We make hygiene equipment for hospitals and clinics and sell it through dealers.
They want a UV disinfection mobile robot: a battery vehicle that drives itself into an empty room, treats it with UV-C light and returns to its dock.

1. Volume: 100 a year.
2. Size: at most 700 mm wide, 1,000 mm long and 1,750 mm high, turning on the spot within a 1,200 mm circle. Mass at most 130 kg.
3. Travel: 1.5 m/s; 5% ramps, started at 0.5 m/s²; door sills of 15 mm. From full speed it must brake within 1 m on the level.
4. Light: at least 150 W of lamps, shining all round, for 3 hours per charge. Any dealer must be able to buy the lamps and change them without tools.
5. Dock: ours stays. Two contacts on the front centre line, 92 and 141 mm above the floor, each press with 40 N on a flat of at least 28 x 20 mm. They give 28 V, 20 A for a 24 V system. Full charge within 6 hours.
6. Knocks: 150 N sideways at the lamps' mid-height, or forwards at their top, mustn't lift a wheel. 150 N on a low corner mustn't bend it. A door edge mustn't touch lamp glass.
7. People: it must sense obstacles all round, and go dark when anyone enters. It will be assessed to ISO 3691-4. One person must be able to push it when it's dead.
8. Surroundings: dry rooms, IP20, daily wiping with disinfectant, its own UV.
9. Service: dealers have hand tools and a hoist, and must be able to take the lamp section off. Delivery is by van; allow 3 g jolts.
10. Cost: €12,000 for parts and assembly, €20,000 for all tooling.
11. Means: we assemble, wire and test. Local suppliers cover castings, mouldings, machining, sheet and tube work, forming, printing, rubber, extrusions, coating and electronics.

## Design

**Where the wheels go**

The turning circle settles the layout first. Driven wheels at the rear with castors in front would be simplest, but an axle 310 mm behind the middle of an 890 mm body swings the front corner through a circle of about 1,590 mm. With the axle 38 mm behind the middle, the far corner runs at 545 mm, so the circle is 1,090 mm. That means two driven wheels amidships and a castor near each corner.

Six wheels on a rigid frame don't work on sills. With the front castors on a 15 mm sill, the frame rises about 7.5 mm at the axle and the driven wheels hang. So each driven wheel sits on its own sprung trailing arm of 8 mm steel plate, 200 mm long. The arm moves 5° down and 6° up, which is 17 and 21 mm at the wheel.

On a 5% ramp at 0.5 m/s², with 2% rolling resistance, 127 kg needs 151 N. That is 4.7 N m at each 125 mm wheel. A bought 250 W motor gives 0.69 N m, and through a 15:1 gearbox at 85% that is 8.8 N m, of which I count on 8. At 3,450 rpm it makes 1.5 m/s.

Grip is the tighter limit. The spring (3.2 mm wire, 8 coils, 4.6 N/mm) is compressed from 101 to 65.5 mm and pushes with 162 N. It acts at 0.6 of the arm, and with the drive's own weight the tyre carries about 143 N. The arm pivots at axle height, 62.5 mm above the floor, so forward pull adds 62.5/200 = 0.31 of itself to that load and braking takes as much off. At friction 0.7 a tyre can pull 128 N and brake 82 N. A higher preload would grip better, but it takes weight off the castors, and they are what keeps the robot upright.

I don't hang the wheel on the gearbox. Its shaft runs in two 6003 bearings in an aluminium housing, and the gearbox's hollow output only turns it. On a 15 mm sill, pulling at the limit of grip, the wheel load stays below 262 N. The outer bearing then sees at most 262 × 61.5/23 = 700 N, or 770 N when the wheel scrubs sideways, well inside its rating. At the gearmotor's 20 N m peak, the key in the 15 mm shaft end carries 2.7 kN, about 90 MPa.

The frame is welded 30 mm square steel tube. A post stands straight over each castor and takes the lamp section's M10 screw at its top, so the weight goes directly down to the castor.

The other parts add up to 109 kg, too light to stand a knock: with the castors swung inward, about 125 N at the lamps' mid-height would lift the far ones. So an 18 kg bar of 150 x 50 mm flat steel, 305 mm long, lies on the battery tunnel's floor ahead of the battery, held by four M5 screws from below. Castors 40 mm further out on each side would do as much, but the base, its covers and the lamp section's plate would all have to grow with them. The bar's final length is set when the first robot is weighed, to bring it to 127 kg with everything on.

**A column of glass**

Stronger special lamps would need fewer tubes, but dealers don't stock them. Standard 30 W T8 tubes are 895 mm long. Five would just make 150 W and leave half of a twin ballast idle, so I use six on three ballasts, 180 W in all. They stand in a ring around an aluminium mast and shine all round. A quarter turn frees a tube, and it comes out between the guard rods.

The mast is 80 x 3 mm tube. A push of 150 N at the top bends it by 154 N m at the front and rear cable holes, about 17 MPa on what is left of the section.

Six 12 mm rods guard the glass. A straight edge across two of them stays 8 mm off the tubes. Counted as pinned at both ends, one rod under 150 N reaches 206 MPa. Annealed stainless has no margin there, so the rods are cold-drawn bar.

The lamps get their own 25.6 V, 40 Ah battery. With a shared battery, a long treatment could leave the robot unable to drive home. Lamps and their controls take 11 A, so it lasts 40/11 = 3.6 hours. It needs floor behind the mast, which puts the column 140 mm ahead of the middle.

The whole lamp section stands on a 6 mm aluminium plate held by four M10 screws. An eye bolt under the cap takes the hoist.

**Keeping people out of the light**

One scanner at the front would leave the rear blind. Two 270° safety scanners at opposite corners see all round, through the gap between the fenders and the shell. Sonars and a depth camera look where the scan plane doesn't.

Six twin motion sensors under the cap form two loops. If either loop opens, the safety controller drops two contactors in series and the lamps go out. Each motor has a spring-applied brake with a latching hand release. A bent rod brings it out just under the side fender, where a finger can reach it.

**Skins, at 100 a year**

An injection mould for a shell this large would use up the tooling money. The shell and fenders are vacuum-formed ABS, painted against UV. Front and rear fenders share one tool and the side fenders another, so three forming tools make all five covers.

The enclosure below the lamps is 2 mm aluminium, folded, welded at the corners and powder coated. Brackets are laser-cut and folded steel. The two corner covers and the holder for the dock's contacts are printed in nylon, without tools.

**Cables, assembly and service**

The drives' cables have plugs at both ends. They pass the deck in split frames, with slack for the arms' travel. Lamp leads are PTFE, and those for the tubes' upper ends run inside the mast. Every cable between the lamp section and the base passes one square opening and parts at plugs close to it.

The welded chassis comes first, then castors and the battery tunnel with the steel bar already in it, bench-built drives, electronics, fenders and shell. The plate with its equipment follows, then the column and the console. The rear hood slides on, and the tubes go in last.

The drive battery slides out rearward once the rear fender and the retaining plate are off. The lamp battery lifts out with the hood, its straps and the rear chock removed.

**Against the list**

- Size: met. It is 890 mm long and 1,582 mm high over the cap's screws. It is 580 mm wide, or 611 mm with castors swung outward on both sides. Turning circle 1,090 mm: met.
- Mass: 127 kg by estimate, 109 kg of parts and the 18 kg bar. Only the scales can confirm the 3 kg in hand. Cables, feet and wire guard aren't in that sum, and the bar is cut shorter by what they weigh; to be weighed with them.
- Speed and ramp: met, 1.5 m/s and 4.7 N m of 8, or 4.8 at the full 130 kg.
- Sills: the driven wheels' 21 mm of travel is enough, but the castors need a run-up, so crossing while rolling is to be tested. From a standstill against the sill I expect only about 6 mm, 3 mm less than without the steel bar, so that case is missed. There the control must back the robot off for a run-up, whose length the test must give. The rear castors have only about 0.2 m for it before the driven wheels meet the sill again, so they are to be tested too.
- Braking: 164 N on 127 kg stops it in 0.87 m, and on the full 130 kg in 0.89 m. This assumes friction 0.7 and leaves the brakes 0.07 s to respond, so it isn't shown; that and wet floors are to be tested. If it fails, the driven wheels need more preload, and the pushes below a new sum.
- Lamps: 180 W for 3.6 hours with a new battery, changed by hand. Met. Three hours take 33 Ah, so a battery that holds less must be replaced.
- Dock: the pads are 32 x 24 mm at the given heights, and the tyres can hold 256 N against the contacts' 80 N. Met. Both batteries should be full in about 4.6 hours with the controls off. Left on, these draw up to 4.7 A and make it 4.6 × 20/15.3 = 6.0 hours, with nothing to spare. They must draw less in the dock; to be tested.
- Sideways push: of 127 kg, the driven wheels take 286 N and leave 960 N on the castors. With these in line, the far ones lift at 960 × 0.205/1.04 = 189 N. With the castors swung inward it is 960 × 0.167/1.04 = 154 N. That is too close to count as met: a centre of mass 4 mm off the middle would use up the margin. It has to be worked out again from the weighed robot and tested; if it falls short, the castors must go further out.
- Forward push: about 172 N by estimate; to be tested. Without the steel bar it would be 151 N, with no real margin. The bar's middle lies 0.18 m behind the front castors' contact and adds 18 × 9.81 × 0.18/1.5 = 21 N.
- Low corner: under a level knock along the robot, the 3 mm steel guard below each scanner bends at about 65 MPa and twists at about 70; a diagonal one bends it at about 95. Met there; the two printed corner covers are to be tested.
- Door edge: a room door meets the base first, over 180 mm outside the glass. Met. A cupboard door's narrow upright edge can pass the 98 mm gaps between the rods and touch a tube, so that case is missed. A wire guard that unhooks by hand and stays out of the motion sensors' view must close them; its stiffness and the light it costs are to be tested. A table's edge pressed across two rods with 150 N bends each by about 6.5 mm and leaves under 2 mm to the glass; to be tested.
- Obstacle sensing, going dark, ISO 3691-4, IP20, hand pushing, wiping, UV ageing and van jolts: to be tested. For ISO 3691-4 the performance level of each safety function must be worked out first.
- Removing the lamp section: met, with plugs, four screws and a hoist once the hood and the cap are off. Its battery makes it hang slightly tail-down, so it needs a guiding hand.
- Cost: not costed. Parts, assembly and tools must be priced against the €12,000 and €20,000 before release. Standard tubes, shared forming tools, folded sheet and bought drives serve it.

Two weak spots remain. Sideways at the cap, 104 to 128 N lifts the far castors, even with the steel bar, and little more can overturn the robot, so it must be pushed at the enclosure. Fixed feet low under both sides must catch the robot as it tips; their reach and their clearance over sills have to be worked out and tested. The base's breaker and fuses lie under the shell, so reaching them means hoisting the lamp section off.

The model below still lacks the feet and the wire guard. The robot can't be released without them, nor before the tests have set the run-up.

design.py (build123d, millimetres) builds the pieces and their assembly, and ends with product, the parts list, where each made piece names the folder of its shop programs. Its other words: bodies: what moves as one, the first standing still; joins: how the copies of a body hold; joints: a tree, each at 0 in the pose drawn; stops: copies that meet at the end of a range; couples: gears, screws, belts and cables; rolls: how it runs on the floor; springs: their two ends; order: each copy with the way it comes from, and how far; show: about six seconds of the product at work; along: threaded on before the wire is fixed; yearly: how many are made in a year; spec: the ratings, loads, sizes and flows of such a product; drives: what moves each axis; unit: two parts of one bought reducer or screw; harnesses: wires and cables with their ends, holds and runs, cut to length. Part 1 of 5:

FILE: design.py
"""UV-C disinfection robot: a six-wheeled logistics base that carries a lamp module.

The origin is on the floor under the middle of the base. The front is -y, the robot's left is +x.
"""

import functools
import math
from collections import namedtuple

from build123d import *


def sin(degrees):
    return math.sin(math.radians(degrees))


def cos(degrees):
    return math.cos(math.radians(degrees))


def tan(degrees):
    return math.tan(math.radians(degrees))


def both_sides(points):
    return [(side * x, y) for side in SIDES for x, y in points]


def four(x, y):
    return both_sides([(x, -y), (x, y)])


def ring(radius, count, start=0):
    return [(radius * cos(start + 360 * k / count), radius * sin(start + 360 * k / count)) for k in range(count)]


SIDES = (1, -1)  # left, right
LEFT, RIGHT, REAR, FRONT, UP, DOWN = (1, 0, 0), (-1, 0, 0), (0, 1, 0), (0, -1, 0), (0, 0, 1), (0, 0, -1)
STANDING, HANGING = (Align.CENTER, Align.CENTER, Align.MIN), (Align.CENTER, Align.CENTER, Align.MAX)
CLEAR = {3: 3.4, 4: 4.5, 5: 5.5, 6: 6.6, 8: 9, 10: 11}  # clearance holes
PITCH = {3: 0.5, 4: 0.7, 5: 0.8, 6: 1, 8: 1.25, 10: 1.5, 12: 1.75}
CLINCH = {3: (4.2, 6.3, 1.5), 4: (5.4, 7.9, 2), 5: (6.4, 8.7, 2)}  # self-clinching nuts: hole, body, height
RIVET_NUT_HOLE, RIVET_NUT_HEAD = 7, 1  # M5 with a flat head
CUSHION, CUSHION_GAP = (30, 20, 5), 3.5  # sponge rubber, squeezed 30%
LEAD_IN = 0.5

# Shell
BASE_L, BASE_W, BASE_H = 890, 580, 352
SKIN, TRIM = 3, 15  # wall of the formed covers and the edge that is trimmed off
SHELL_RIM, SHELL_CORNER = 211, 50
SHELL_FLARE = 14  # each side swells by this over its scanner
FLARE_CURVE = ((-1, 1), (-0.75, 0.55), (-0.5, 0.14), (-0.25, 0.02), (0, 0), (0.5, 0), (1, 0))  # along the side, share of the flare
SHELL_DRAFT, SHOULDER_SLOPE, RISER_DRAFT = 1, 6, 12  # formed in a hollow tool; the wall stays 5 off each scanner, for 2.2 of scatter and 1 of float
SHELL_WALL_H, SHOULDER_R, SHOULDER_W, COVE_R, DECK_EDGE_R = 91, 9, 21, 28, 7
CAMERA_SLOT, CAMERA_Z = (113, 27), 271
INTERFACE_AT, INTERFACE = (171, -150), 44  # square opening for the module's cables
AERIAL_SLOT_AT, AERIAL_SLOT = (140, -280), (70, 16)
SHELL_CUT_R = 3
SHELL_STRIP, SHELL_STRIP_GAP = (20, 540, 3), 2  # foam on the top rails takes up the scatter of the formed wall

# Fenders
LEDGE_Z, WING_Z, APRON_Z, UPSTAND_Z = 179, 143, 53, 222
FENDER_R, FENDER_DRAFT, ARCH_R, ARCH_LEAN, APRON_R, LEDGE_R = 7, 3, 66, 14, 12, 4
NOTCH_Z, NOTCH_R = 184, 7  # the upstand is cut away down to here beside the corners
Fender = namedtuple("Fender", "face ledge apron start end upstand screws light")
END_FENDER = Fender(face=438, ledge=60, apron=96, start=-224, end=183, upstand=158, screws=(-145, 145), light=270)
SIDE_FENDER = Fender(face=268, ledge=45, apron=180, start=-338, end=368, upstand=292, screws=(-260, 0, 260), light=500)
SIDE_APRON_DEEP, SIDE_WING_DEEP, SIDE_WING_FROM = 20, 12, 235
FENDER_SCREW_Z, FENDER_WASHER = 201, (4.3, 12, 1)
SONAR_X, SONAR_Z, SONAR_EYE, SONAR_EYES, SONAR_HOLE = 137, 159, 16, (-13, 13), 18
SONAR_Y, SONAR_SCREWS, SONAR_PLUG = 421, [(0, -7), (0, 7)], 14
PAD, PAD_T, PAD_R, PAD_ZS, PAD_PLAY = (32, 24), 10, 3, (92, 141), 0.5
DIFFUSER, DIFFUSER_WALL, LIGHT_Z = (14, 8), 1, 215

# Chassis
TUBE, TUBE_WALL, TUBE_R = 30, 2.5, 4
POST_X, POST_Y, PLUG_T = 205, 310, 12
CASTOR_H, CASTOR_TRAIL, CASTOR_STEM = 155, 38, 12
WHEEL_D, WHEEL_W, TRACK, AXLE_Y = 125, 32, 445, 38
AXLE_Z = WHEEL_D / 2
POST_L = BASE_H - CASTOR_H - 2 * PLUG_T
LONG_RAIL_L, CROSS_RAIL_L = 2 * POST_Y - TUBE, 2 * POST_X - TUBE
TOP_RAIL_Z = BASE_H - SKIN - SHELL_STRIP_GAP - TUBE / 2
DECK_Z, DECK_T = 190, 3
DECK_TOP = DECK_Z + DECK_T
DECK_SIDE_FLANGE, DECK_END_FLANGE, DECK_NOTCH_X = 290, 155, 188
BAY_X = 70  # the deck is open over the battery
SHEET = 2  # brackets, tunnel and hood
TUNNEL_X, TUNNEL_Z, TUNNEL_END, TUNNEL_FLANGE = 86, 50, 372, 112
TUNNEL_TAB_Z, TUNNEL_LIP = (132, 178), (40, 10)
WEIGHT, WEIGHT_Y, WEIGHT_SCREWS, WEIGHT_TAP, WEIGHT_DRILL = (150, 305, 50), -92.5, four(60, 110), 12, 15  # flat steel on the tunnel's floor, ahead of the battery
SEAM_X = 100  # the line of the tunnel's flanges, the straps and the shelf's feet
TUNNEL_SCREWS = both_sides([(SEAM_X, y) for y in (-310, -58, 58, 310)])
END_SCREWS = both_sides([(101, 143), (101, 167)])  # x, z
END_PLATE_TOP, SONAR_ARM_H, SONAR_ARM_END = 174, 24, 165
RETAINER_NOTCH_Z, RETAINER_LIP = 162, (70, 14)
STRAP_W, STRAP_FOOT, STRAP_HOLE, STRAP_Y = 24, 30, 6, POST_Y + TUBE / 2 + RIVET_NUT_HEAD
STRAP_SCREWS = four(SEAM_X, POST_Y + TUBE / 2 + 18)
SHELF_X, SHELF_Y, SHELF_Z = 84, (72, 232), 262
SHELF_SCREWS = both_sides([(SEAM_X, 90), (SEAM_X, 214)])
CAMERA, CAMERA_Y = (120, 20, 24), -426
CAMERA_BRACKET_SCREWS, CAMERA_SCREWS = both_sides([(18, -346)]), both_sides([(22, CAMERA_Y)])
HOLDER, HOLDER_FLANGE, HOLDER_WALL = (44, 86), (76, 4), 3  # contact holder
HOLDER_Z = sum(PAD_ZS) / 2
HOLDER_DEEP = END_FENDER.face + 1 - PAD_T - TUNNEL_END - SHEET
HOLDER_SCREWS, HOLDER_WINDOW = four(30, 32), (38, 80)

# Corners: x points diagonally outward from the scanner's axis
SCANNER_AT, SCANNER_Z, SCANNER_H, SCANNER_W, SCANNER_BACK = (232, 386), 151, 152, 98, 50
SCANNER_SCREWS, SCANNER_CHEEK_END = [(-38, 226), (4, 226)], 14  # x, z
SCANNER_CHEEK = SCANNER_W / 2 + 0.3  # play for coat and bends
POST_CORNER = (POST_X + POST_Y + TUBE - 2 * TUBE_R - sum(SCANNER_AT)) * cos(45) + TUBE_R  # the scanner's bracket is welded along it
CORNER_EDGE, CORNER_HEEL, CORNER_FOOT = -58, -84, (-6, 38)
CORNER_SCREWS = [(-73, 4), (-73, 28)]
GUARD_Z, GUARD_R, GUARD_SHIFT = 145, 52, 7
CORNER_LEG_Z, CORNER_LEG_END, CORNER_LEG = 174, 27, (-16, 36)
COVER_R, COVER_GAP, MAGNETS, MAGNET = 42, 1, [(4, -8), (19, 9)], (10, 3)
COVER_PEGS, COVER_PEG, COVER_PEG_HOLE = [(-7, -10), (19, -8)], (4, 2.5), 4.6  # the cover must be lifted to free these
SWITCH_FACE, SWITCH_Y, SWITCH_PLATE_W, ROCKER_Z, DISCONNECT_Z = -20, 17, 64, 202, 244
SWITCH_TONGUE_W, SWITCH_TONGUE_Z = 22, 187  # holds the rocker below the shell's rim
ROCKER_CUT, DISCONNECT_NECK, DISCONNECT_SCREWS = (13, 19.2), 24, both_sides([(24, 0)])
SOCKET_SCREWS = [(-6, 0), (-6, 20)]

# Drive units
CARRIER_X, CARRIER_T, CARRIER_ARM, CARRIER_DEEP = 195, 8, 200, 36
CARRIER_DROOP, CARRIER_BUMP = 5, 6
PIVOT_Y, PIVOT_Z = AXLE_Y - CARRIER_ARM, AXLE_Z  # a level trailing arm
PIN_D, BOSS_D, BOSS_L, BUSH_D = 12, 24, 50, 14
STOP_PIN_Y, STOP_SLEEVE_D = 182, 20  # a second pin, sleeved in rubber, ends the droop
PIN_YS = (PIVOT_Y, STOP_PIN_Y)
HANGER_T, HANGER_GAP, HANGER_END, LUG_W, LUG_ROOT, LUG_PLAY = 6, 53, 34, 32, 48, 0.3
HANGER_Z = DECK_Z - TUBE - HANGER_T
HANGER_HALF = HANGER_GAP / 2 + HANGER_T
HANGER_LUGS = both_sides([((HANGER_GAP + HANGER_T) / 2, y) for y in PIN_YS])
STAY_YS, STAY_GAP, STAY_ROOT, STAY_TOE = (AXLE_Y - 80, AXLE_Y + 80), 1.5, 12, (12, 62)  # a stay backs the side fender at each end of the tyre; its toe's width and height
CLIP_AT, CLIP_GROOVE, CLIP_T = 2 * HANGER_HALF + 0.4, 9, 1.1
SPRING_Y, SPRING_D, SPRING_WIRE, SPRING_COILS, SPRING_FREE = PIVOT_Y + 120, 34, 3.2, 8, 101
SEAT_D, SEAT_T, SEAT_SPIGOT = 35, 4, (25.5, 10)
SPRING_Z = PIVOT_Z + CARRIER_DEEP / 2 + SEAT_T
SPRING_L = HANGER_Z - SEAT_T - SPRING_Z
SPRINGS = both_sides([(CARRIER_X, SPRING_Y)])
BUFFER_Y, BUFFER = 85, (20, 15)
MOTOR_TILT, GEAR_RATIO, GEARBOX_R, GEARBOX_W, GEARBOX_NOSE = 18, 15, 32, 56, 52
MOTOR_W, MOTOR_L, BRAKE_L, ENCODER_L = 60, 100, 29, 22
YOKE_R, YOKE_W, YOKE_T, YOKE_BOSS, YOKE_TAP, YOKE_SWING = 32, 12, 3, 45, 11, 15  # the brake's hand release
RELEASE_D, RELEASE_FROM, RELEASE_THREAD, RELEASE_REACH, RELEASE_DROP, RELEASE_R = 6, 36, 18, 115, 72, 12
GEARBOX_SCREWS = ring(24, 4, 45)
BEARING = (17, 35, 10)  # 6003
HOUSING_D, HOUSING_L, HOUSING_LIP, HOUSING_SPIGOT, HOUSING_MOUTH = 60, 39, 2, (32, 5), 28
HOUSING_X = CARRIER_X - CARRIER_T / 2 - HOUSING_L
GEARBOX_X = HOUSING_X - GEARBOX_W / 2
BEARING_XS = (HOUSING_X + 4, HOUSING_X + HOUSING_L - HOUSING_LIP - BEARING[2])
SHAFT_FROM, SHAFT_TO, SHAFT_TAIL, SHAFT_COLLAR, SLIDE_FIT = 112, 230, 15, 21, 0.03
BEARING_SEAT = BEARING[0] + 0.012  # m5
KEY, KEY_SEAT, KEY_RISE = (20, 5), 3, 2.3  # DIN 6885 A 5 x 5 x 20
KEYS = ((128, SHAFT_TAIL), (217, BEARING[0]))  # x, shaft diameter
HUB_D, HUB_RECESS, HUB_HOLES, HUB_HOLE = 100, (86, 8), ring(29, 5, 36), 18
HUB_X = (TRACK - WHEEL_W) / 2
SPACER, SPACER_L = (17.2, 22), HUB_X - BEARING_XS[1] - BEARING[2]
TYRE_EDGE, END_SCREW_DEEP = 5, 18

# Battery
BOX_T, BOX_X, BOX_FROM, BOX_LIP = 1.5, 82, 98, 22
BOX_Z, BOX_TOP = TUNNEL_Z + SHEET, DECK_Z - 1.5
BOX_Y, BATTERY_STOP_Y = (BOX_FROM + TUNNEL_END) / 2, BOX_FROM - CUSHION_GAP
LID_SCREWS = both_sides([(55, BOX_FROM + 12), (55, TUNNEL_END - 12)])
HANDLE_Z, HANDLE_SCREWS = 110, four(36, 20)
BATTERY_PLUG_Y, BATTERY_LEADS_Y, BATTERY_DATA_AT = 262, 180, (-42, 275)
BATTERY_PLUG_SCREWS = both_sides([(9.5, BATTERY_PLUG_Y)])

# Lamp module
PLATE_T = 6
FLOOR = BASE_H + PLATE_T
HOOD_X, HOOD_FRONT, HOOD_REAR, HOOD_Z = 222, -379, 370, 475
SIDE_LEAN, FRONT_LEAN, REAR_LEAN, HOOD_R, HOOD_RETURN = 5, 15, 25, 3, 30
CONSOLE_Z, CONSOLE_LEAN, CONSOLE_BACK = 572, 12, [(136, -103), (78, -3)]
CONSOLE_SCREWS, HOOD_SCREWS = both_sides([(85, -352)]), both_sides([(125, 343)])
HOOD_PLAY, HOOD_LEDGE = 0.5, 5  # the hood slides out rearward from under the console
LEG_Y, LEG_W, LEG_LAP = -115, 24, 25  # two legs carry the console on the module's rails
FORK, FORK_MOUTH, FORK_TOE_IN, FORK_STUD, FORK_PLAY = (34, 24), 14, 5, 12, 0.3  # each leads a side of the hood home and takes its stud
SCREEN, PICTURE, SCREEN_BODY, SCREEN_PROUD, SCREEN_Z = (243, 160), (220, 134), (222, 140, 22), 10, 481
CONTROL_X, CONTROL_ROWS, CONTROL_HOLE = 165, (-38, -86), 22.3  # 22 mm panel devices, below the screen's middle
RECESS_W, RECESS_SPAN = 3.2, 24.1  # key recess of the IEC 60947-5-1 D22 hole, under the bezels of stop and key switch
AERIAL_Y, AERIAL_Z, AERIAL_STUB, AERIAL_L, AERIAL_FOLD, AERIAL_LEAN, AERIAL_HOLE = -275, 484, 36, 142, 78, 40, 6.5
HATCH, HATCH_OPENING, HATCH_Z, HATCH_SCREWS = (336, 106), (296, 86), 416, four(158, 36)
INLET_Y, INLET_SLOTS, INLET_SLOT = -165, 16, (56, 4)  # the hatch in the left side
FAN, FAN_T, FAN_XS, FAN_SCREWS = 80, 25, (-60, 60), four(35.75, 35.75)  # 80 mm fans, holes on 71.5
FRAME_TUBE, FRAME_WALL, FRAME_X, FRAME_L, BEARER_GAP = 25, 3, 135, 640, 70
FRAME_TOP, FRAME_Z = FLOOR + FRAME_TUBE, FLOOR + FRAME_TUBE / 2
FRAME_SCREW_YS, BATTERY_STRAP_YS = (-300, -20, 300), (50, 210)
FRAME_ACCESS = 11  # the screws pass the tube's top and clamp its lower wall
CHOCK, CHOCK_SCREWS = (36, 22, 28), both_sides([(10, -15)])  # wide, foot, high
MAST_SEAT = (150, 150, 8)

# Lamp column
COLUMN_Y, LAMPS = -140, 6
LAMP_R, ROD_R, ROD_D, ROD_TAP, ROD_DRILL = 80, 110, 12, 12, 15  # a straight edge across two rods stays 8 off the glass
LAMP_ANGLES = [30 + 360 * k / LAMPS for k in range(LAMPS)]
LAMP_D, LAMP_L, LAMP_PIN, LAMP_PIN_PITCH = 26, 894.6, (2.4, 7), 12.7  # T8 30 W with G13 caps
LAMP_HOLDER_D, LAMP_HOLDER_H, LAMP_HOLDER_SCREWS, LAMP_LEAD_HOLE = 32, 11, [(0, -12), (0, 12)], 13
CAP_D, CAP_TOP_D, CAP_Z, CAP_BAND, CAP_T, CAP_R = 240, 178, 1505, 39, 1.5, 5
SOCKET_PLATE_T, TOP_PLATE_D, PLINTH_D, PLINTH_GAP = 3, 234, 238, 3  # the enclosure lifts off over the top plate
PLINTH_SEAL_LAP, PLINTH_SEAL_H, PLINTH_SEAL_STEM, PLINTH_SEAL_SQUEEZE = 2.5, 1.2, 5, 0.3
PLINTH_Z = CONSOLE_Z - SOCKET_PLATE_T
COLUMN_L = CAP_Z - CONSOLE_Z
CAP_PILLARS, CAP_PILLAR_H = ring(70, 3, 10), 70  # the cap stands on these, and its rim clears the top plate by 1.5
CAP_H = SOCKET_PLATE_T + CAP_PILLAR_H + CAP_T
SENSOR_D, SENSOR_SEAT, SENSOR_L, SENSOR_TILT = 10, 10.2, 23, 40  # six motion sensors peep under the cap's rim and see from level to the floor beside the base
SHADE_D, SHADE_WALL, SHADE_L = 12, 0.8, 31  # a metal sleeve keeps the tubes' light off each sensor and its lens
SENSOR_ANGLES = [angle + 20 for angle in LAMP_ANGLES]
SENSOR_TAB_ROOT, SENSOR_TAB, SENSOR_ON_TAB = 82, (18, 20), 11
MAST_D, MAST_WALL, MAST_FOOT, MAST_COLLAR, MAST_HEAD_T, MAST_HEAD_BORE = 80, 3, (146, 8), (110, 6), 8, 28
COLLAR_Z, COLLAR_ANGLES, COLLAR_SPLIT, COLLAR_TONGUE_HOLE = PLINTH_Z - MAST_COLLAR[1], (0, 180), 1, 8.7  # two halves
EYE_ANGLE, EYE_R, EYE_D = 70, 28, 8  # an eye bolt under the cap hoists the module off the base
EYE_AT = ring(EYE_R, 1, EYE_ANGLE)
MAST_FOOT_Z = FRAME_TOP + MAST_SEAT[2]
MAST_Z = MAST_FOOT_Z + MAST_FOOT[1]
MAST_L = CAP_Z - MAST_HEAD_T - MAST_Z
MAST_EXIT_Z, MAST_EXIT_D, MAST_EXITS = 480, 20, (-90, 90)  # for the lamp leads and the sensor leads
MAST_SCREWS, COLLAR_SCREWS, HEAD_SCREWS, MAST_EARTH = ring(62, 6), ring(49, 4, 45), ring(25, 4, EYE_ANGLE - 45), ring(62, 1, 210)
REFLECTOR_T, REFLECTOR_BACK, REFLECTOR_WING, REFLECTOR_L = 0.8, 24, (27, 10), 925
REFLECTOR_Z, REFLECTOR_SCREWS = CONSOLE_Z + COLUMN_L / 2, (-440, 440)

# Boards
BOARD_T, STANDOFF_H = 1.6, 10
LIGHT_BOARD, LIGHT_BOARD_AT, LIGHT_BOARD_HOLES = (110, 56), (0, 124), four(50, 23)
LAMP_BOARD, LAMP_BOARD_AT, LAMP_BOARD_HOLES = (54, 120), (180, 50), four(22, 55)
SHIELD, SHIELD_T, SHIELD_FOOT = (110, 68, 52), 1, 16
SHIELD_SCREWS = [(0, LIGHT_BOARD_AT[1] + side * (SHIELD[1] / 2 + 9)) for side in SIDES]

# Bought electrical units: the middle of the underside, size, screw holes, and terminals as (kind, place, way out)
Unit = namedtuple("Unit", "at size holes ports")
FOOT_T = 3
PLUGS = {  # room that a socket gives its plug: wide, high, deep
    "RJ45": (14, 13.5, 13), "USB-A": (16.5, 8.5, 12), "USB-C": (12.5, 7, 6.5), "D-sub 9": (32, 15.5, 6), "M12 8": (15.5, 15.5, 9), "SMA": (8.5, 8.5, 4),
    "XT60": (16, 8.7, 8), "MR60": (19.5, 8.5, 8), "JST PH 3": (8.2, 5, 4.5), "JST PH 4": (10.2, 5, 4.5), "Mini-Fit 2x1": (6, 10, 9), "Micro-Fit 2x1": (4.5, 7.4, 6),
    "Micro-Fit 2x5": (16.4, 7.4, 6), "pluggable 5.08 2": (10.7, 15.5, 8), "pluggable 5.08 3": (15.8, 15.5, 8), "pluggable 5.08 6": (31, 15.5, 8),
    "pluggable 5.08 8": (41.2, 15.5, 8), "pluggable 5.08 12": (61.5, 15.5, 8), "pluggable 3.81 2": (9, 11.5, 6), "pluggable 3.81 8": (31.8, 11.5, 6),
    "pluggable 3.81 14": (54.6, 11.5, 6), "pluggable 3.81 18": (69.9, 11.5, 6), "Micro-Fit 2x2": (7.5, 7.4, 6), "Micro-Fit 2x3": (10.4, 7.4, 6), "Micro-Fit 2x4": (13.4, 7.4, 6),
    "M8 4": (11.5, 11.5, 7), "JST ZH 4": (7.9, 3.9, 3), "JST PH 6": (14.2, 5, 4.5), "XT90": (21.5, 10.5, 10),
}
TAB, TAB_PITCH = "spade 6.3", 12
CONTACTOR_PORTS = {"in": ("ring M6", (11, 0, 50), LEFT), "out": ("ring M6", (-11, 0, 50), RIGHT), "coil": ("Micro-Fit 2x2", (0, -18, 30), FRONT)}  # coil and mirror contact
RESISTOR = ((16, 50, 16), [(0, -31), (0, 31)], {"front": (TAB, (0, -19, 16), UP), "rear": (TAB, (0, 19, 16), UP)})
FUSE_WAYS = {"dock": -27, "module": -11, "fused": 5, "socket": 21}  # each has a fused tab and a minus tab; "fused" lies on the load bus, the others on the charge bus
DIODE = ((25, 38, 12), [(0, -24), (0, 24)], {"anode": (TAB, (0, -12, 12), UP), "cathode": (TAB, (0, 12, 12), UP)})
BALLAST_PORTS = {"mains": ("pluggable 5.08 3", (-65, 0, 28), UP), "lamps": ("pluggable 5.08 8", (50, 0, 28), UP), "lit": ("pluggable 3.81 2", (85, 0, 17), LEFT)}
BASE_UNITS = {
    "Precharge resistor-1": Unit((-12.5, 15, DECK_TOP), *RESISTOR),
    "Charge diode-1": Unit((160, 28, DECK_TOP), *DIODE),
    "Charge diode-2": Unit((125, 208, DECK_TOP), *DIODE),
    "Breaker-1": Unit((172, 243, DECK_TOP), (44, 70, 25), [(0, -42), (0, 42)], {"in": ("ring M6", (0, 16, 25), RIGHT), "out": ("ring M6", (0, -16, 25), FRONT)}),
    "Fuse block-1": Unit((172, 124, DECK_TOP), (76, 104, 25), [(0, -59), (0, 59)], {
        "plus": ("ring M6", (0, 38, 25), REAR), "minus": ("ring M6", (-28, 38, 25), REAR), "drive plus": ("ring M6", (-28, -16, 25), RIGHT),
        "drive minus": ("ring M6", (-28, -40, 25), RIGHT), "charge": ("ring M6", (-28, 11, 25), RIGHT), **{name: (TAB, (-2, y, 25), UP) for name, y in FUSE_WAYS.items()}}),
    "Contactor-1": Unit((25, 15, DECK_TOP), (42, 36, 50), [(0, -25), (0, 25)], CONTACTOR_PORTS),
    "Contactor-2": Unit((-50, 15, DECK_TOP), (42, 36, 50), [(0, -25), (0, 25)], CONTACTOR_PORTS),
    "Motor controller-1": Unit((0, -95, DECK_TOP), (140, 90, 28), four(55, 52), {
        "plus": ("ring M6", (-58, 34, 28), RIGHT), "minus": ("ring M6", (58, 34, 28), REAR), "left motor": ("MR60", (54, 6, 28), UP), "right motor": ("MR60", (-54, 6, 28), UP),
        "left feedback": ("Micro-Fit 2x5", (54, -26, 28), UP), "right feedback": ("Micro-Fit 2x5", (-54, -26, 28), UP), "usb": ("USB-C", (-70, -12, 14), RIGHT),
        "control": ("Micro-Fit 2x3", (-70, 10, 14), RIGHT)}),
    "Computer-1": Unit((0, -262, DECK_TOP), (160, 90, 56), four(SEAM_X, 22), {
        "net": ("RJ45", (60, 45, 36), REAR), "drives": ("USB-A", (-60, 45, 36), REAR), "camera": ("USB-A", (45, -45, 36), FRONT),
        "power": ("pluggable 5.08 2", (80, 0, 36), LEFT), "serial": ("Micro-Fit 2x5", (-80, 0, 36), RIGHT),
        "front scanner": ("USB-A", (80, -28, 36), LEFT), "rear scanner": ("USB-A", (-80, -28, 36), RIGHT)}),
    "Converter-1": Unit((176, -72, DECK_TOP), (68, 110, 50), [(0, -62), (0, 62)], {"power": ("pluggable 5.08 12", (0, 42, 50), UP)}),
    "Access point-1": Unit((168, -248, DECK_TOP), (84, 62, 30), [(-10, -38), (-10, 38)], {
        "safety": ("RJ45", (-31, 31, 16), REAR), "computer": ("RJ45", (-11, 31, 16), REAR), "screen": ("RJ45", (9, 31, 16), REAR), "power": ("Micro-Fit 2x1", (-10, -20, 30), UP),
        "left aerial": ("SMA", (35, 31, 20), REAR), "right aerial": ("SMA", (23, 31, 20), REAR)}),
    "Inertial sensor-1": Unit((-175, -190, DECK_TOP), (36, 36, 18), [(0, -25), (0, 25)], {"data": ("JST PH 4", (0, 0, 18), UP)}),
}
MODULE_UNITS = {
    "Inverter-1": Unit((-178, 140, FLOOR), (54, 210, 95), [(0, -112), (0, 112)], {
        "supply": ("XT60", (0, -105, 55), FRONT), "mains": ("pluggable 5.08 3", (0, -105, 80), FRONT), "remote": ("pluggable 3.81 2", (10, -105, 30), FRONT)}),
    "Lamp charger-1": Unit((181, -233, FLOOR), (56, 90, 40), [(0, -52), (0, 52)], {"supply": ("XT90", (12, 30, 40), UP), "battery": ("XT60", (-16, 30, 40), UP)}),
    **{f"Contactor-{n}": Unit((-180, y, FLOOR), (42, 36, 50), [(0, -25), (0, 25)], CONTACTOR_PORTS) for n, y in ((3, -160), (4, -75))},
    "Precharge resistor-2": Unit((-200, -14, FLOOR), *RESISTOR),
    **{f"Ballast-{k + 1}": Unit((0, y, FLOOR), (170, 30, 28), [(-92, 0), (92, 0)], BALLAST_PORTS) for k, y in enumerate((-240, -272, -304))},
}
DIN_RAIL, DIN_RAIL_AT, DIN_RAIL_SCREWS = (35, 7.5, 180), (-168, 180), [(0, -80), (0, 80)]  # top-hat rail to EN 60715
END_CLAMP = (44, 8, 18)
UNITS = BASE_UNITS | MODULE_UNITS | {
    "Safety controller-1": Unit((*DIN_RAIL_AT, DECK_TOP + DIN_RAIL[1]), (88, 135, 66), [], {
        "module": ("pluggable 3.81 18", (7, -56, 66), UP), "front scanner": ("pluggable 3.81 8", (22, -34, 66), UP), "supply": ("pluggable 3.81 14", (14, 11, 66), UP),
        "rear scanner": ("pluggable 3.81 8", (22, 67.5, 52), REAR), "net": ("RJ45", (-10, -67.5, 30), FRONT),
        "left brake": ("pluggable 3.81 8", (-20, -67.5, 50), FRONT), "right brake": ("pluggable 3.81 8", (24, -67.5, 50), FRONT)}),
    "Loudspeaker-1": Unit((0, 204, SHELF_Z), (50, 50, 50), [(-32, 0), (32, 0)], {"sound": ("JST PH 3", (-25, 0, 30), RIGHT)}),
    "Battery pack-1": Unit((0, BOX_Y, BOX_Z + BOX_T), (156, 256, 124), [], {"data": ("D-sub 9", (BATTERY_DATA_AT[0], BATTERY_DATA_AT[1] - BOX_Y, 124), UP)}),
    "Lamp battery-1": Unit((0, 130, FLOOR), (216, 300, 104), [], {
        "power": ("XT90", (-80, -150, 70), FRONT), "control": ("Micro-Fit 2x2", (85, -150, 75), FRONT), "charge": ("XT60", (55, -150, 70), FRONT)}),
}
LAMP_SWITCH_Z = 65  # the lamp battery's own switch, in its rear face, right behind the service hatch
GROMMET = (20, 17, 24)  # hole, bore, flange
GROMMETS = [*four(135, 322), (62, 52), (162, 315)]
ENTRIES, ENTRY, ENTRY_WINDOW, ENTRY_HOLES = both_sides([(127, 26)]), (26, 84, 17), (20, 54), [(0, -36), (0, 36)]  # the drives' cables pass the deck with their plugs on
ENTRY_BORES = {"motor": (-20, 9), "feedback": (0, 6), "brake": (20, 5.5)}  # place, diameter


# Features that several pieces share. Each adds to, or cuts from, the part that is being built.


def level(z):
    return Plane.XY.offset(z)


def across(y):
    """The upright plane at y, with x and z as its coordinates."""
    return Plane.XZ.offset(-y)


def along(x):
    """The upright plane at x, with y and z as its coordinates."""
    return Plane.YZ.offset(x)


def shifted(points, by):
    return [(x + by[0], y + by[1]) for x, y in points]


def carried(place, points):
    """Points of a sketch, after the sketch has been moved to place."""
    return [tuple((place * Pos(*point)).position)[:2] for point in points]


def holes(plane, points, diameter, depth):
    with BuildSketch(plane) as circles:
        with Locations(*points):
            Circle(diameter / 2)
    extrude(circles.sketch, depth, both=True, mode=Mode.SUBTRACT)


def windows(plane, points, size, radius, depth):
    with BuildSketch(plane) as openings:
        with Locations(*points):
            RectangleRounded(*size, radius)
    extrude(openings.sketch, depth, both=True, mode=Mode.SUBTRACT)


def block(xs, ys, zs, mode=Mode.ADD):
    with Locations(tuple(sum(span) / 2 for span in (xs, ys, zs))):
        Box(*(abs(b - a) for a, b in (xs, ys, zs)), mode=mode)


def prism(plane, corners, amount, radius=0, mode=Mode.ADD):
    with BuildSketch(plane) as outline:
        Polygon(*corners, align=None)
        if radius:
            fillet(outline.vertices(), radius)
    extrude(outline.sketch, amount, dir=plane.z_dir, mode=mode)


def turned(profile, mode=Mode.ADD):
    """A profile of (radius, z), revolved about z."""
    with BuildSketch(Plane.XZ) as section:
        Polygon(*profile, align=None)
    revolve(section.sketch, Axis.Z, mode=mode)


def sleeve_profile(bore, outside, length, edge=LEAD_IN):
    a, b = bore / 2, outside / 2
    return [(a + edge, 0), (b - edge, 0), (b, edge), (b, length - edge), (b - edge, length), (a + edge, length), (a, length - edge), (a, edge)]


def square_tube(size, wall, length):
    with BuildSketch() as section:
        RectangleRounded(size, size, TUBE_R)
        RectangleRounded(size - 2 * wall, size - 2 * wall, TUBE_R - wall, mode=Mode.SUBTRACT)
    extrude(section.sketch, length / 2, both=True)


def bent_sheet(plane, corners, t, width):
    """Sheet with parallel bends of radius t, width about plane. The metal lies to the left of the line through corners."""
    near = [Vector(*corner) for corner in corners]
    ways = [(b - a).normalized() for a, b in zip(near, near[1:])]
    lefts = [Vector(-way.Y, way.X) for way in (ways[0], *ways, ways[-1])]
    far = [p + (a + b) * (t / (1 + a.dot(b))) for p, a, b in zip(near, lefts, lefts[1:])]
    with BuildSketch(plane) as section:
        Polygon(*near, *far[::-1], align=None)
        for p, q, a, b in zip(near[1:], far[1:], ways, ways[1:]):
            outer, inner = (p, q) if a.cross(b).Z > 0 else (q, p)
            fillet(section.vertices().sort_by_distance(inner)[0], t)
            fillet(section.vertices().sort_by_distance(outer)[0], 2 * t)
    extrude(section.sketch, width / 2, both=True)


def flange(middle, out, face, width, t, length=0, angle=90, radius=None):
    """A bend, and a straight leg of that length, on a sheet's edge. middle lies on the face that looks along face, and the leg turns away from it.
    Gives the plane of the leg's outer face, in which the leg runs toward -y."""
    start = Plane(middle, Vector(face).cross(Vector(out)), face)
    axis = Axis(start.origin - start.z_dir * ((radius or t) + t), start.x_dir)
    with BuildSketch(Plane(start.origin - start.z_dir * (t / 2), start.x_dir, out)) as edge:
        Rectangle(width, t)
    revolve(edge.sketch, axis, angle)
    normal = start.z_dir * cos(angle) - start.y_dir * sin(angle)
    leg = Plane(axis.position + normal * ((radius or t) + t), start.x_dir, normal)
    if length:
        prism(leg, [(-width / 2, 0), (-width / 2, -length), (width / 2, -length), (width / 2, 0)], -t)
    return leg


def setback(angle):
    return (HOOD_R + SHEET) * tan(angle / 2)


def outward(corners):
    """The outward normal of each edge of an anticlockwise outline."""
    return [Vector(b[1] - a[1], a[0] - b[0]).normalized() for a, b in zip(corners, corners[1:] + corners[:1])]


def inset(corners, amounts):
    """The outline with each edge moved in by its amount."""
    outs, moved = outward(corners), []
    for k, (x, y) in enumerate(corners):
        a, b, p, q = outs[k - 1], outs[k], amounts[k - 1], amounts[k]
        moved.append((x - (p * b.Y - q * a.Y) / a.cross(b).Z, y - (q * a.X - p * b.X) / a.cross(b).Z))
    return moved


def pan(z, corners, walls):
    """An upturned sheet pan with its top at z. Each edge has a wall (lean, foot): foot is the height at which it ends,
    "return" if it is folded in on the module's floor, or None where the wall belongs to the next piece. Walls meet corner to corner, for welding."""
    gap, relief = 0.15, 1
    outs = outward(corners)
    normals = [out * cos(lean) + Vector(UP) * sin(lean) for out, (lean, _) in zip(outs, walls)]
    insides = [Vector(*corner, z) - normal * SHEET for corner, normal in zip(corners, normals)]
    top = inset(corners, [setback(90 - lean) if foot else SHEET / cos(lean) for lean, foot in walls])
    prism(level(z), top, -SHEET)
    for k, (lean, foot) in enumerate(walls):
        if not foot:
            continue
        after = (k + 1) % len(walls)
        a, b = Vector(*top[k], z), Vector(*top[after], z)
        leg = flange((a + b) / 2, outs[k], UP, (b - a).length - 2 * relief, SHEET, angle=90 - lean, radius=HOOD_R)
        drop = leg.origin.Z - (FLOOR + setback(90 + lean) * cos(lean) if foot == "return" else foot + SHEET * sin(lean))
        length = drop / cos(lean)

        def meets(other, y):
            return (insides[other] - leg.from_local_coords((0, y, -SHEET))).dot(normals[other]) / leg.x_dir.dot(normals[other])

        prism(leg, [(meets(k - 1, 0) + gap, 0), (meets(k - 1, -length) + gap, -length), (meets(after, -length) - gap, -length), (meets(after, 0) - gap, 0)], -SHEET)
        if foot == "return":
            flange(leg.from_local_coords((0, -length)), -leg.y_dir, leg.z_dir, 2 * (HOOD_X - 2 * SHEET), SHEET, HOOD_RETURN, 90 + lean, HOOD_R)


# Places that pieces share
ENDS = [Rot(0, 0, 0), Rot(0, 0, 180)]  # front, rear: the base's skin repeats half a turn on
SCANNER_CORNERS = [end * Pos(SCANNER_AT[0], -SCANNER_AT[1]) * Rot(0, 0, -45) for end in ENDS]
COVER_CORNERS = [end * Pos(-SCANNER_AT[0], -SCANNER_AT[1]) * Rot(0, 0, -135) for end in ENDS]
SCANNER_FOOT_SCREWS = [(x, -y) for x, y in CORNER_SCREWS]
ENTRY_SCREWS = [hole for at in ENTRIES for hole in shifted(ENTRY_HOLES, at)]
END_FENDERS = [end * across(-END_FENDER.face).location for end in ENDS]
SIDE_FENDERS = [end * along(SIDE_FENDER.face).location for end in ENDS]
SONARS = [end * across(-SONAR_Y).location * Pos(side * SONAR_X, SONAR_Z) * Rot(0, 0, 90 - 90 * side) for end in ENDS for side in SIDES]
SWITCH_PANEL = COVER_CORNERS[1] * along(SWITCH_FACE).location
DISCONNECT, ROCKER = SWITCH_PANEL * Pos(SWITCH_Y, DISCONNECT_Z), SWITCH_PANEL * Pos(SWITCH_Y, ROCKER_Z)
CONTACTS = across(-TUNNEL_END - SHEET).location * Pos(0, HOLDER_Z)
HANDLE = ENDS[1] * across(-TUNNEL_END).location * Pos(0, HANDLE_Z)
COLUMN = Pos(0, COLUMN_Y)
LAMP_PLACES = [Rot(0, 0, angle) * Pos(LAMP_R, 0) for angle in LAMP_ANGLES]


def hood_at(z):
    """Half width, front and rear of the enclosure at height z."""
    return HOOD_X - (z - FLOOR) * tan(SIDE_LEAN), HOOD_FRONT + (z - FLOOR) * tan(FRONT_LEAN), HOOD_REAR - (z - FLOOR) * tan(REAR_LEAN)


FASCIA = Plane((0, hood_at(SCREEN_Z)[1], SCREEN_Z), LEFT, (0, -cos(FRONT_LEAN), sin(FRONT_LEAN)))
HATCH_FACE = Plane((0, hood_at(HATCH_Z)[2], HATCH_Z), RIGHT, (0, cos(REAR_LEAN), sin(REAR_LEAN)))
INLET_FACE = Plane((hood_at(HATCH_Z)[0], INLET_Y, HATCH_Z), REAR, (cos(SIDE_LEAN), 0, sin(SIDE_LEAN)))
HOOD_CORNERS = [  # on the hood's sides, where they meet the back of the fascia
    Plane((side * hood_at(HATCH_Z)[0], hood_at(HATCH_Z)[1] + SHEET / cos(FRONT_LEAN), HATCH_Z), REAR, (side * cos(SIDE_LEAN), 0, sin(SIDE_LEAN))) for side in SIDES
]
HOOD_FORKS = [corner.offset(-1.5 * SHEET - FORK_PLAY).location * Rot(90 - 90 * side, 0, 0) * Location((0, 0, 0), (sin(FRONT_LEAN), cos(FRONT_LEAN), 0), side * FORK_TOE_IN)
              for corner, side in zip(HOOD_CORNERS, SIDES)]
CONTROLS = both_sides([(CONTROL_X, row) for row in CONTROL_ROWS])
START, RESET, STOP, KEY_SWITCH = [FASCIA.location * Pos(*control) for control in CONTROLS]
KEYED_CONTROLS = CONTROLS[2:]  # the stop and the key switch, which the hand twists
CONSOLE_HALF = [(CONSOLE_BACK[0][0], hood_at(CONSOLE_Z)[1]), *CONSOLE_BACK]
CONSOLE_TOP = CONSOLE_HALF + [(-x, y) for x, y in CONSOLE_HALF[::-1]]
AERIAL_FACES = [
    Plane((side * (CONSOLE_BACK[0][0] + (CONSOLE_Z - AERIAL_Z) * tan(CONSOLE_LEAN)), AERIAL_Y, AERIAL_Z), REAR, (side * cos(CONSOLE_LEAN), 0, sin(CONSOLE_LEAN)))
    for side in SIDES
]
AERIALS = [face.location * Rot(0, 0, side * (90 - AERIAL_LEAN)) for face, side in zip(AERIAL_FACES, SIDES)]
FANS = [HATCH_FACE.location * Pos(x, 0) * Rot(0, 180, 0) for x in FAN_XS]
GEARMOTORS = [along(side * GEARBOX_X).location * Pos(AXLE_Y, AXLE_Z) * Rot(0, 0, 180 - MOTOR_TILT) for side in SIDES]
BRAKE_YOKES = [at * Pos(GEARBOX_NOSE + MOTOR_L + BRAKE_L / 2, 0) * Rot(0, 90 - 90 * side, 0) for at, side in zip(GEARMOTORS, SIDES)]  # z outward, y down


def on_axle(side, x):
    """On the drive axle, x from the middle, with z pointing outward."""
    return Plane((side * x, AXLE_Y, AXLE_Z), (0, -cos(MOTOR_TILT), sin(MOTOR_TILT)), (side, 0, 0)).location


def on_pivot(side, offset, way=1, y=PIVOT_Y):
    """On the hanger's pin at y, offset outward from the carrier, with z pointing outward (way 1) or inward."""
    return Plane((side * (CARRIER_X + offset), y, PIVOT_Z), UP, (side * way, 0, 0)).location


def unit_holes(units):
    return [hole for unit in units.values() for hole in shifted(unit.holes, unit.at)]


# Covers of the base


def shell_outline(step_in, z, lean, flare, wall):
    """The shell's plan at one point of its profile, wall further in."""
    radius = SHELL_CORNER - 0.65 * step_in - wall * cos(lean)
    x, y = (size / 2 - step_in - wall * cos(lean) for size in (BASE_W, BASE_L))
    with BuildSketch(level(z - wall * sin(lean))) as outline:
        with BuildLine():
            for s in SIDES:
                side = [(s * (x - flare * (1 - share)), s * (y - radius) * place) for place, share in FLARE_CURVE]
                end = [(s * (x - flare - radius), s * y), (s * (radius - x), s * y)]
                Spline(side, tangents=[(0, s), (0, s)])
                RadiusArc(side[-1], end[0], -radius)
                Line(*end)
                RadiusArc(end[1], (-s * x, s * (y - radius)), -radius)
        make_face()
    return outline.sketch.face()


@functools.cache
def shell_body(wall, below=0):
    """The shell as a solid: side, rounded edge, shoulder, cove, riser and deck edge."""

    def arc(start, radius, to):
        step_in, z, lean, flare = start
        leans = [lean + (to - lean) * k / 4 for k in range(5)]
        return [(step_in + radius * (cos(lean) - cos(a)), z + radius * (sin(a) - sin(lean)), a, flare) for a in leans]

    side = [(z * tan(SHELL_DRAFT), z, SHELL_DRAFT, SHELL_FLARE) for z in (-below, SHELL_WALL_H)]
    edge = arc(side[-1], SHOULDER_R, 90 - SHOULDER_SLOPE)
    shoulder = [edge[-1], (edge[-1][0] + SHOULDER_W, edge[-1][1] + SHOULDER_W * tan(SHOULDER_SLOPE), 90 - SHOULDER_SLOPE, 0)]
    cove = arc(shoulder[-1], -COVE_R, RISER_DRAFT)
    top = BASE_H - SHELL_RIM - DECK_EDGE_R * (1 - sin(RISER_DRAFT))
    riser = [cove[-1], (cove[-1][0] + (top - cove[-1][1]) * tan(RISER_DRAFT), top, RISER_DRAFT, 0)]
    with BuildPart() as body:
        for rows in (side, edge, shoulder, cove, riser, arc(riser[-1], DECK_EDGE_R, 90)):
            loft([shell_outline(*row, wall) for row in rows])
    return body.part


SHELL_WINDOWS = [*[(post, (TUBE + 2, TUBE + 2)) for post in four(POST_X, POST_Y)], (INTERFACE_AT, (INTERFACE, INTERFACE)), (AERIAL_SLOT_AT, AERIAL_SLOT)]


def make_shell():
    with BuildPart() as shell:
        add(shell_body(0))
        add(shell_body(SKIN, TRIM), mode=Mode.SUBTRACT)
        for middle, size in SHELL_WINDOWS:
            windows(level(BASE_H - SHELL_RIM), [middle], size, SHELL_CUT_R, 2 * SKIN)
        with BuildSketch(across(-BASE_L / 2)):
            with Locations((0, CAMERA_Z - SHELL_RIM)):
                SlotOverall(*CAMERA_SLOT)
        extrude(amount=-4 * SKIN, mode=Mode.SUBTRACT)
    return shell.part


def fender_span(fender, wall):
    return max(-fender.start, fender.end) + TRIM + wall


def fender_outline(fender, z, wall):
    span, grown = fender_span(fender, wall), -z * tan(FENDER_DRAFT) - wall
    foot = fender.apron + grown / cos(ARCH_LEAN) - grown * tan(ARCH_LEAN)
    knee = foot + (WING_Z - APRON_Z) * tan(ARCH_LEAN)
    half = [(foot, APRON_Z - grown), (knee, WING_Z - grown), (span, WING_Z - grown), (span, LEDGE_Z + grown)]
    with BuildSketch(level(z)) as face:
        Polygon(*half, *[(-x, y) for x, y in half[::-1]], align=None)
        fillet(face.vertices().filter_by(lambda v: math.isclose(abs(v.X), knee)), ARCH_R - grown)
        fillet(face.vertices().group_by(Axis.Y)[0], APRON_R + grown)
    return face.sketch.face()


@functools.cache
def fender_body(fender, wall):
    """A fender before trimming, as a solid: x along it, y up, its face at z = 0."""
    span, deep = fender_span(fender, wall), fender.ledge + TRIM + wall
    with BuildPart() as body:
        loft([fender_outline(fender, z, wall) for z in (-deep, -wall)], ruled=True)
        fillet(body.faces().sort_by(Axis.Z)[-1].edges().filter_by(lambda e: abs(e.center().X) < span - 1), FENDER_R - wall)
        block((-span, span), (LEDGE_Z - 10, UPSTAND_Z + TRIM), (-deep, -fender.ledge - wall))
        root = body.edges().filter_by(Axis.X).filter_by(lambda e: abs(e.center().Z + fender.ledge + wall) < 0.01).sort_by(Axis.Y)[0]
        fillet(root, LEDGE_R + wall)
    return body.part


def trimmed_fender(fender):
    add(fender_body(fender, 0))
    add(fender_body(fender, SKIN), mode=Mode.SUBTRACT)
    block((fender.start, fender.end), (0, UPSTAND_Z), (-fender.ledge - SKIN, 1), Mode.INTERSECT)
    windows(level(-fender.ledge), both_sides([(fender.upstand + 50, NOTCH_Z + 50)]), (100, 100), NOTCH_R, 3 * SKIN)
    holes(level(-fender.ledge), [(x, FENDER_SCREW_Z) for x in fender.screws], CLEAR[5], 2 * SKIN)  # wide, for the plastic to move


SONAR_HOLES = both_sides([(SONAR_X + eye, SONAR_Z) for eye in SONAR_EYES])
PAD_WINDOW = (PAD[0] + 2 * PAD_PLAY, PAD[1] + 2 * PAD_PLAY)


def make_rear_fender():
    with BuildPart() as fender:
        trimmed_fender(END_FENDER)
        holes(Plane.XY, SONAR_HOLES, SONAR_HOLE, 2 * SKIN)
    return fender.part


def make_front_fender():
    with BuildPart() as fender:
        add(make_rear_fender())
        windows(Plane.XY, [(0, z) for z in PAD_ZS], PAD_WINDOW, PAD_R + PAD_PLAY, 2 * SKIN)
    return fender.part


def make_side_fender():
    with BuildPart() as fender:
        trimmed_fender(SIDE_FENDER)
        block((-BASE_L, BASE_L), (0, WING_Z + 10), (-BASE_L, -SIDE_APRON_DEEP), Mode.SUBTRACT)
        for side in SIDES:  # room for the castors' forks
            block((side * SIDE_WING_FROM, side * BASE_L), (0, WING_Z + 10), (-BASE_L, -SIDE_WING_DEEP), Mode.SUBTRACT)
    return fender.part


def make_corner_cover():
    """Closes the corner between two fenders; its origin is under the outer corner."""
    x, y = -END_FENDER.start + COVER_GAP - SIDE_FENDER.face, SIDE_FENDER.end + COVER_GAP - END_FENDER.face
    corner = Pos(SCANNER_AT[0] - SIDE_FENDER.face, SCANNER_AT[1] - END_FENDER.face) * Rot(0, 0, 45)
    with BuildPart() as cover:
        block((x, 0), (y, 0), (WING_Z, LEDGE_Z))
        fillet(cover.edges().filter_by(Axis.Z).sort_by_distance((0, 0, WING_Z))[0], COVER_R)
        fillet(cover.edges().group_by(Axis.Z)[-1].filter_by(lambda e: e.center().X > x + 0.1 and e.center().Y > y + 0.1), FENDER_R)
        with BuildSketch(level(WING_Z)):
            with Locations((-SKIN, -SKIN)):
                RectangleRounded(200, 200, COVER_R - SKIN, align=Align.MAX)
        extrude(amount=CORNER_LEG_Z - WING_Z, mode=Mode.SUBTRACT)
        holes(level(CORNER_LEG_Z), carried(corner, MAGNETS), MAGNET[0] + 0.3, MAGNET[1])
        holes(level(CORNER_LEG_Z), carried(corner, SOCKET_SCREWS[:1]), 8, 1.5)  # room for a screw tip
        with Locations(level(CORNER_LEG_Z)), Locations(*carried(corner, COVER_PEGS)):
            Cylinder(COVER_PEG[0] / 2, COVER_PEG[1], align=HANGING)
        chamfer(cover.edges().filter_by(lambda e: math.isclose(e.center().Z, CORNER_LEG_Z - COVER_PEG[1])), LEAD_IN)
    return cover.part


def diffuser_section():
    x, h, wall = DIFFUSER[0] / 2, DIFFUSER[1], DIFFUSER_WALL
    half = [(x - 2.4, h - wall), (x - wall, h - 2.4), (x - wall, 0), (x, 0), (x, h - 2), (x - 2, h)]
    return half + [(-a, b) for a, b in half[::-1]]


def diffuser(length):
    with BuildPart() as channel:
        prism(along(-length / 2), diffuser_section(), length)
    return channel.part


def make_end_diffuser():
    return diffuser(END_FENDER.light)


def make_side_diffuser():
    return diffuser(SIDE_FENDER.light)


def make_contact_holder():
    pads = [(0, z - HOLDER_Z) for z in PAD_ZS]
    with BuildPart() as holder:
        with BuildSketch():
            RectangleRounded(HOLDER_FLANGE[0], HOLDER[1], 5)
        extrude(amount=HOLDER_FLANGE[1])
        with BuildSketch():
            RectangleRounded(*HOLDER, 5)
        extrude(amount=HOLDER_DEEP + HOLDER_WALL)
        windows(Plane.XY, [(0, 0)], HOLDER_WINDOW, 2, HOLDER_DEEP - HOLDER_WALL)
        windows(level(HOLDER_DEEP + HOLDER_WALL), pads, (PAD[0] + PAD_PLAY, PAD[1] + PAD_PLAY), PAD_R, HOLDER_WALL)
        holes(level(HOLDER_DEEP), PAD_SCREWS, CLEAR[4], 2 * HOLDER_WALL)
        lugs = [(x, y + side * 13) for side, (x, y) in zip(SIDES, PAD_TERMINALS)]
        windows(level(HOLDER_DEEP - HOLDER_WALL), lugs, (11, 38), 3, HOLDER_WALL)  # each lug lies on the brass itself
        holes(Plane.XY, HOLDER_SCREWS, CLEAR[4], HOLDER_FLANGE[1])
    return holder.part


PAD_PITCH, PAD_TAP, PAD_DRILL = 10, 6.5, 7.6
PAD_HOLES = [(k * PAD_PITCH, 0) for k in (-1, 0, 1)]
PAD_TERMINALS = [(side * PAD_PITCH, z - HOLDER_Z) for side, z in zip(SIDES, PAD_ZS)]
PAD_SCREWS = [(at, y) for x, y in PAD_TERMINALS for at in (0, -x)]


def make_charging_pad():
    with BuildPart() as pad:
        with BuildSketch():
            RectangleRounded(*PAD, PAD_R)
        extrude(amount=PAD_T)
        holes(Plane.XY, PAD_HOLES, 4, PAD_TAP)
        holes(Plane.XY, PAD_HOLES, 4 - PITCH[4], PAD_DRILL)
    return pad.part


# Chassis


def make_post():
    with BuildPart() as post:
        square_tube(TUBE, TUBE_WALL, POST_L)
    return post.part


def post_plug(thread):
    with BuildPart() as plug:
        with BuildSketch():
            RectangleRounded(TUBE, TUBE, TUBE_R)
            Circle(thread / 2, mode=Mode.SUBTRACT)
        extrude(amount=PLUG_T)
    return plug.part


def make_post_head():
    return post_plug(10)  # the deck's M10 fixing


def make_post_foot():
    return post_plug(CASTOR_STEM)


VENT_D = 3.5  # lets the air out of a tube that is welded shut


def make_long_rail():
    with BuildPart() as rail:
        square_tube(TUBE, TUBE_WALL, LONG_RAIL_L)
        holes(along(-TUBE / 2), [(0, 0)], VENT_D, 2 * TUBE_WALL)
    return rail.part

def make_cross_rail():
    with BuildPart() as rail:
        square_tube(TUBE, TUBE_WALL, CROSS_RAIL_L)
        holes(along(-TUBE / 2), [(0, side * SEAM_X) for side in SIDES], RIVET_NUT_HOLE, 2 * TUBE_WALL)
    return rail.part


def make_deck():
    x, y = (fender.face - fender.ledge - SKIN - 2 * DECK_T for fender in (SIDE_FENDER, END_FENDER))
    diagonal = sum(SCANNER_AT) + CORNER_EDGE / cos(45)
    quarter = [(x, DECK_SIDE_FLANGE), (DECK_NOTCH_X, DECK_SIDE_FLANGE), (DECK_NOTCH_X, diagonal - DECK_NOTCH_X), (diagonal - y, y)]
    half = [(a, -b) for a, b in quarter[::-1]] + quarter + [(BAY_X, y), (BAY_X, BOX_FROM)]
    rise = UPSTAND_Z - DECK_Z - 2 * DECK_T
    with BuildPart() as deck:
        prism(level(DECK_Z), half + [(-a, b) for a, b in half[::-1]], DECK_T)
        flange((0, -y, DECK_Z), FRONT, DOWN, 2 * DECK_END_FLANGE, DECK_T, rise)
        for side in SIDES:
            flange((side * x, 0, DECK_Z), (side, 0, 0), DOWN, 2 * DECK_SIDE_FLANGE, DECK_T, rise)
            flange((side * (BAY_X + DECK_END_FLANGE) / 2, y, DECK_Z), REAR, DOWN, DECK_END_FLANGE - BAY_X, DECK_T, rise)
        for side in SIDES:
            holes(along(side * x), [(at, FENDER_SCREW_Z) for at in SIDE_FENDER.screws], CLINCH[4][0], 3 * DECK_T)
            holes(across(side * y), [(at, FENDER_SCREW_Z) for at in END_FENDER.screws], CLINCH[4][0], 3 * DECK_T)
        top = level(DECK_TOP)
        holes(top, unit_holes(BASE_UNITS) + ENTRY_SCREWS + shifted(DIN_RAIL_SCREWS, DIN_RAIL_AT), CLINCH[4][0], DECK_T)
        holes(top, TUNNEL_SCREWS + STRAP_SCREWS + SHELF_SCREWS + CAMERA_BRACKET_SCREWS, CLINCH[5][0], DECK_T)
        for scanner, cover in zip(SCANNER_CORNERS, COVER_CORNERS):
            holes(top, carried(scanner, SCANNER_FOOT_SCREWS) + carried(cover, CORNER_SCREWS), CLEAR[5], DECK_T)
        holes(top, GROMMETS, GROMMET[0], DECK_T)
        windows(top, ENTRIES, ENTRY_WINDOW, 3, DECK_T)
    return deck.part


def make_battery_tunnel():
    end = TUNNEL_END - 2 * SHEET
    half = [(TUNNEL_X, TUNNEL_Z), (TUNNEL_X, DECK_Z - SHEET), (TUNNEL_FLANGE, DECK_Z - SHEET)]
    low, high = TUNNEL_TAB_Z
    computer = UNITS["Computer-1"]
    with BuildPart() as tunnel:
        bent_sheet(across(0), [(-x, z) for x, z in half[::-1]] + half, SHEET, 2 * end)
        for side, way in four(1, 1):
            flange((side * (TUNNEL_X - SHEET), way * end, (low + high) / 2), (0, way, 0), (-side, 0, 0), high - low, SHEET, TUNNEL_FLANGE - TUNNEL_X - SHEET)
        flange((0, end, TUNNEL_Z + SHEET), REAR, UP, TUNNEL_LIP[0], SHEET, TUNNEL_LIP[1], 45)  # leads the battery in
        for way in SIDES:
            holes(across(way * TUNNEL_END), END_SCREWS, CLINCH[5][0], SHEET)
        holes(level(DECK_Z), TUNNEL_SCREWS, CLEAR[5], SHEET)
        holes(level(BOX_Z), shifted(WEIGHT_SCREWS, (0, WEIGHT_Y)), CLEAR[5], SHEET)
        holes(level(DECK_Z), STRAP_SCREWS + SHELF_SCREWS + shifted(computer.holes, computer.at), CLEAR[10], SHEET)  # room for the deck's nuts
    return tunnel.part


def make_battery_stop():
    with BuildPart() as stop:
        bent_sheet(along(0), [(-30, 0), (0, 0), (0, 30)], SHEET, 120)
    return stop.part


def make_weight():
    """Keeps the castors on the floor when the column is pushed."""
    with BuildPart() as weight:
        Box(*WEIGHT, align=STANDING)
        holes(Plane.XY, WEIGHT_SCREWS, 5, WEIGHT_TAP)
        holes(Plane.XY, WEIGHT_SCREWS, 5 - PITCH[5], WEIGHT_DRILL)
    return weight.part


def end_plate(low):
    """The plate across an end of the tunnel, down to the height low, with a cranked arm for each sonar."""
    half = [(TUNNEL_FLANGE - SHEET, -TUNNEL_END - SHEET), (TUNNEL_FLANGE - SHEET, -SONAR_Y), (SONAR_ARM_END, -SONAR_Y)]
    bent_sheet(level(SONAR_Z), [(-x, y) for x, y in half[::-1]] + half, SHEET, SONAR_ARM_H)
    x = TUNNEL_FLANGE - 2 * SHEET
    edge = [(TUNNEL_X - 6, low), (x, TUNNEL_TAB_Z[0]), (x, END_PLATE_TOP)]
    prism(across(-TUNNEL_END), edge + [(-a, z) for a, z in edge[::-1]], SHEET, 2)
    holes(across(-TUNNEL_END), END_SCREWS, CLEAR[5], SHEET)
    holes(across(-SONAR_Y), both_sides(shifted(SONAR_SCREWS, (SONAR_X, SONAR_Z))), CLINCH[3][0], SHEET)
    windows(across(-SONAR_Y), both_sides([(SONAR_X + SONAR_PLUG, SONAR_Z)]), (15, 10), 2, SHEET)


def make_front_plate():
    with BuildPart() as plate:
        end_plate(66)
        windows(across(-TUNNEL_END), [(0, HOLDER_Z)], HOLDER_WINDOW, 2, SHEET)
        holes(across(-TUNNEL_END), shifted(HOLDER_SCREWS, (0, HOLDER_Z)), CLINCH[4][0], SHEET)
    return plate.part


def make_battery_retainer():
    with BuildPart() as plate:
        end_plate(120)
        windows(across(-TUNNEL_END), [(0, HANDLE_Z)], (104, 66), 10, SHEET)
        prism(across(-TUNNEL_END), [(-38, RETAINER_NOTCH_Z), (38, RETAINER_NOTCH_Z), (70, END_PLATE_TOP + 1), (-70, END_PLATE_TOP + 1)], SHEET, mode=Mode.SUBTRACT)
        flange((0, -TUNNEL_END, RETAINER_NOTCH_Z), UP, REAR, RETAINER_LIP[0], SHEET, RETAINER_LIP[1])
    return plate.part


def make_strap():
    """Hangs the middle of the deck from a top cross rail."""
    y = -STRAP_Y
    with BuildPart() as strap:
        bent_sheet(along(0), [(y - STRAP_FOOT, DECK_TOP), (y, DECK_TOP), (y, TOP_RAIL_Z + 10)], SHEET, STRAP_W)
        fillet(strap.edges().group_by(Axis.Z)[-1].filter_by(Axis.Y), 5)
        holes(across(y), [(0, TOP_RAIL_Z)], STRAP_HOLE, SHEET)
        holes(level(DECK_TOP), [(0, STRAP_SCREWS[0][1])], CLEAR[6], SHEET)
    return strap.part


def make_shelf():
    half = [(SHELF_X - SHEET, SHELF_Z - SHEET), (SHELF_X - SHEET, DECK_TOP), (SEAM_X + 9, DECK_TOP)]
    speaker = UNITS["Loudspeaker-1"]
    with BuildPart() as shelf:
        bent_sheet(across(sum(SHELF_Y) / 2), [(-x, z) for x, z in half[::-1]] + half, SHEET, SHELF_Y[1] - SHELF_Y[0])
        holes(level(DECK_TOP), SHELF_SCREWS, CLEAR[6], SHEET)
        holes(level(SHELF_Z), shifted(LIGHT_BOARD_HOLES, LIGHT_BOARD_AT), CLINCH[3][0], SHEET)
        holes(level(SHELF_Z), shifted(speaker.holes, speaker.at) + SHIELD_SCREWS, CLINCH[4][0], SHEET)
    return shelf.part
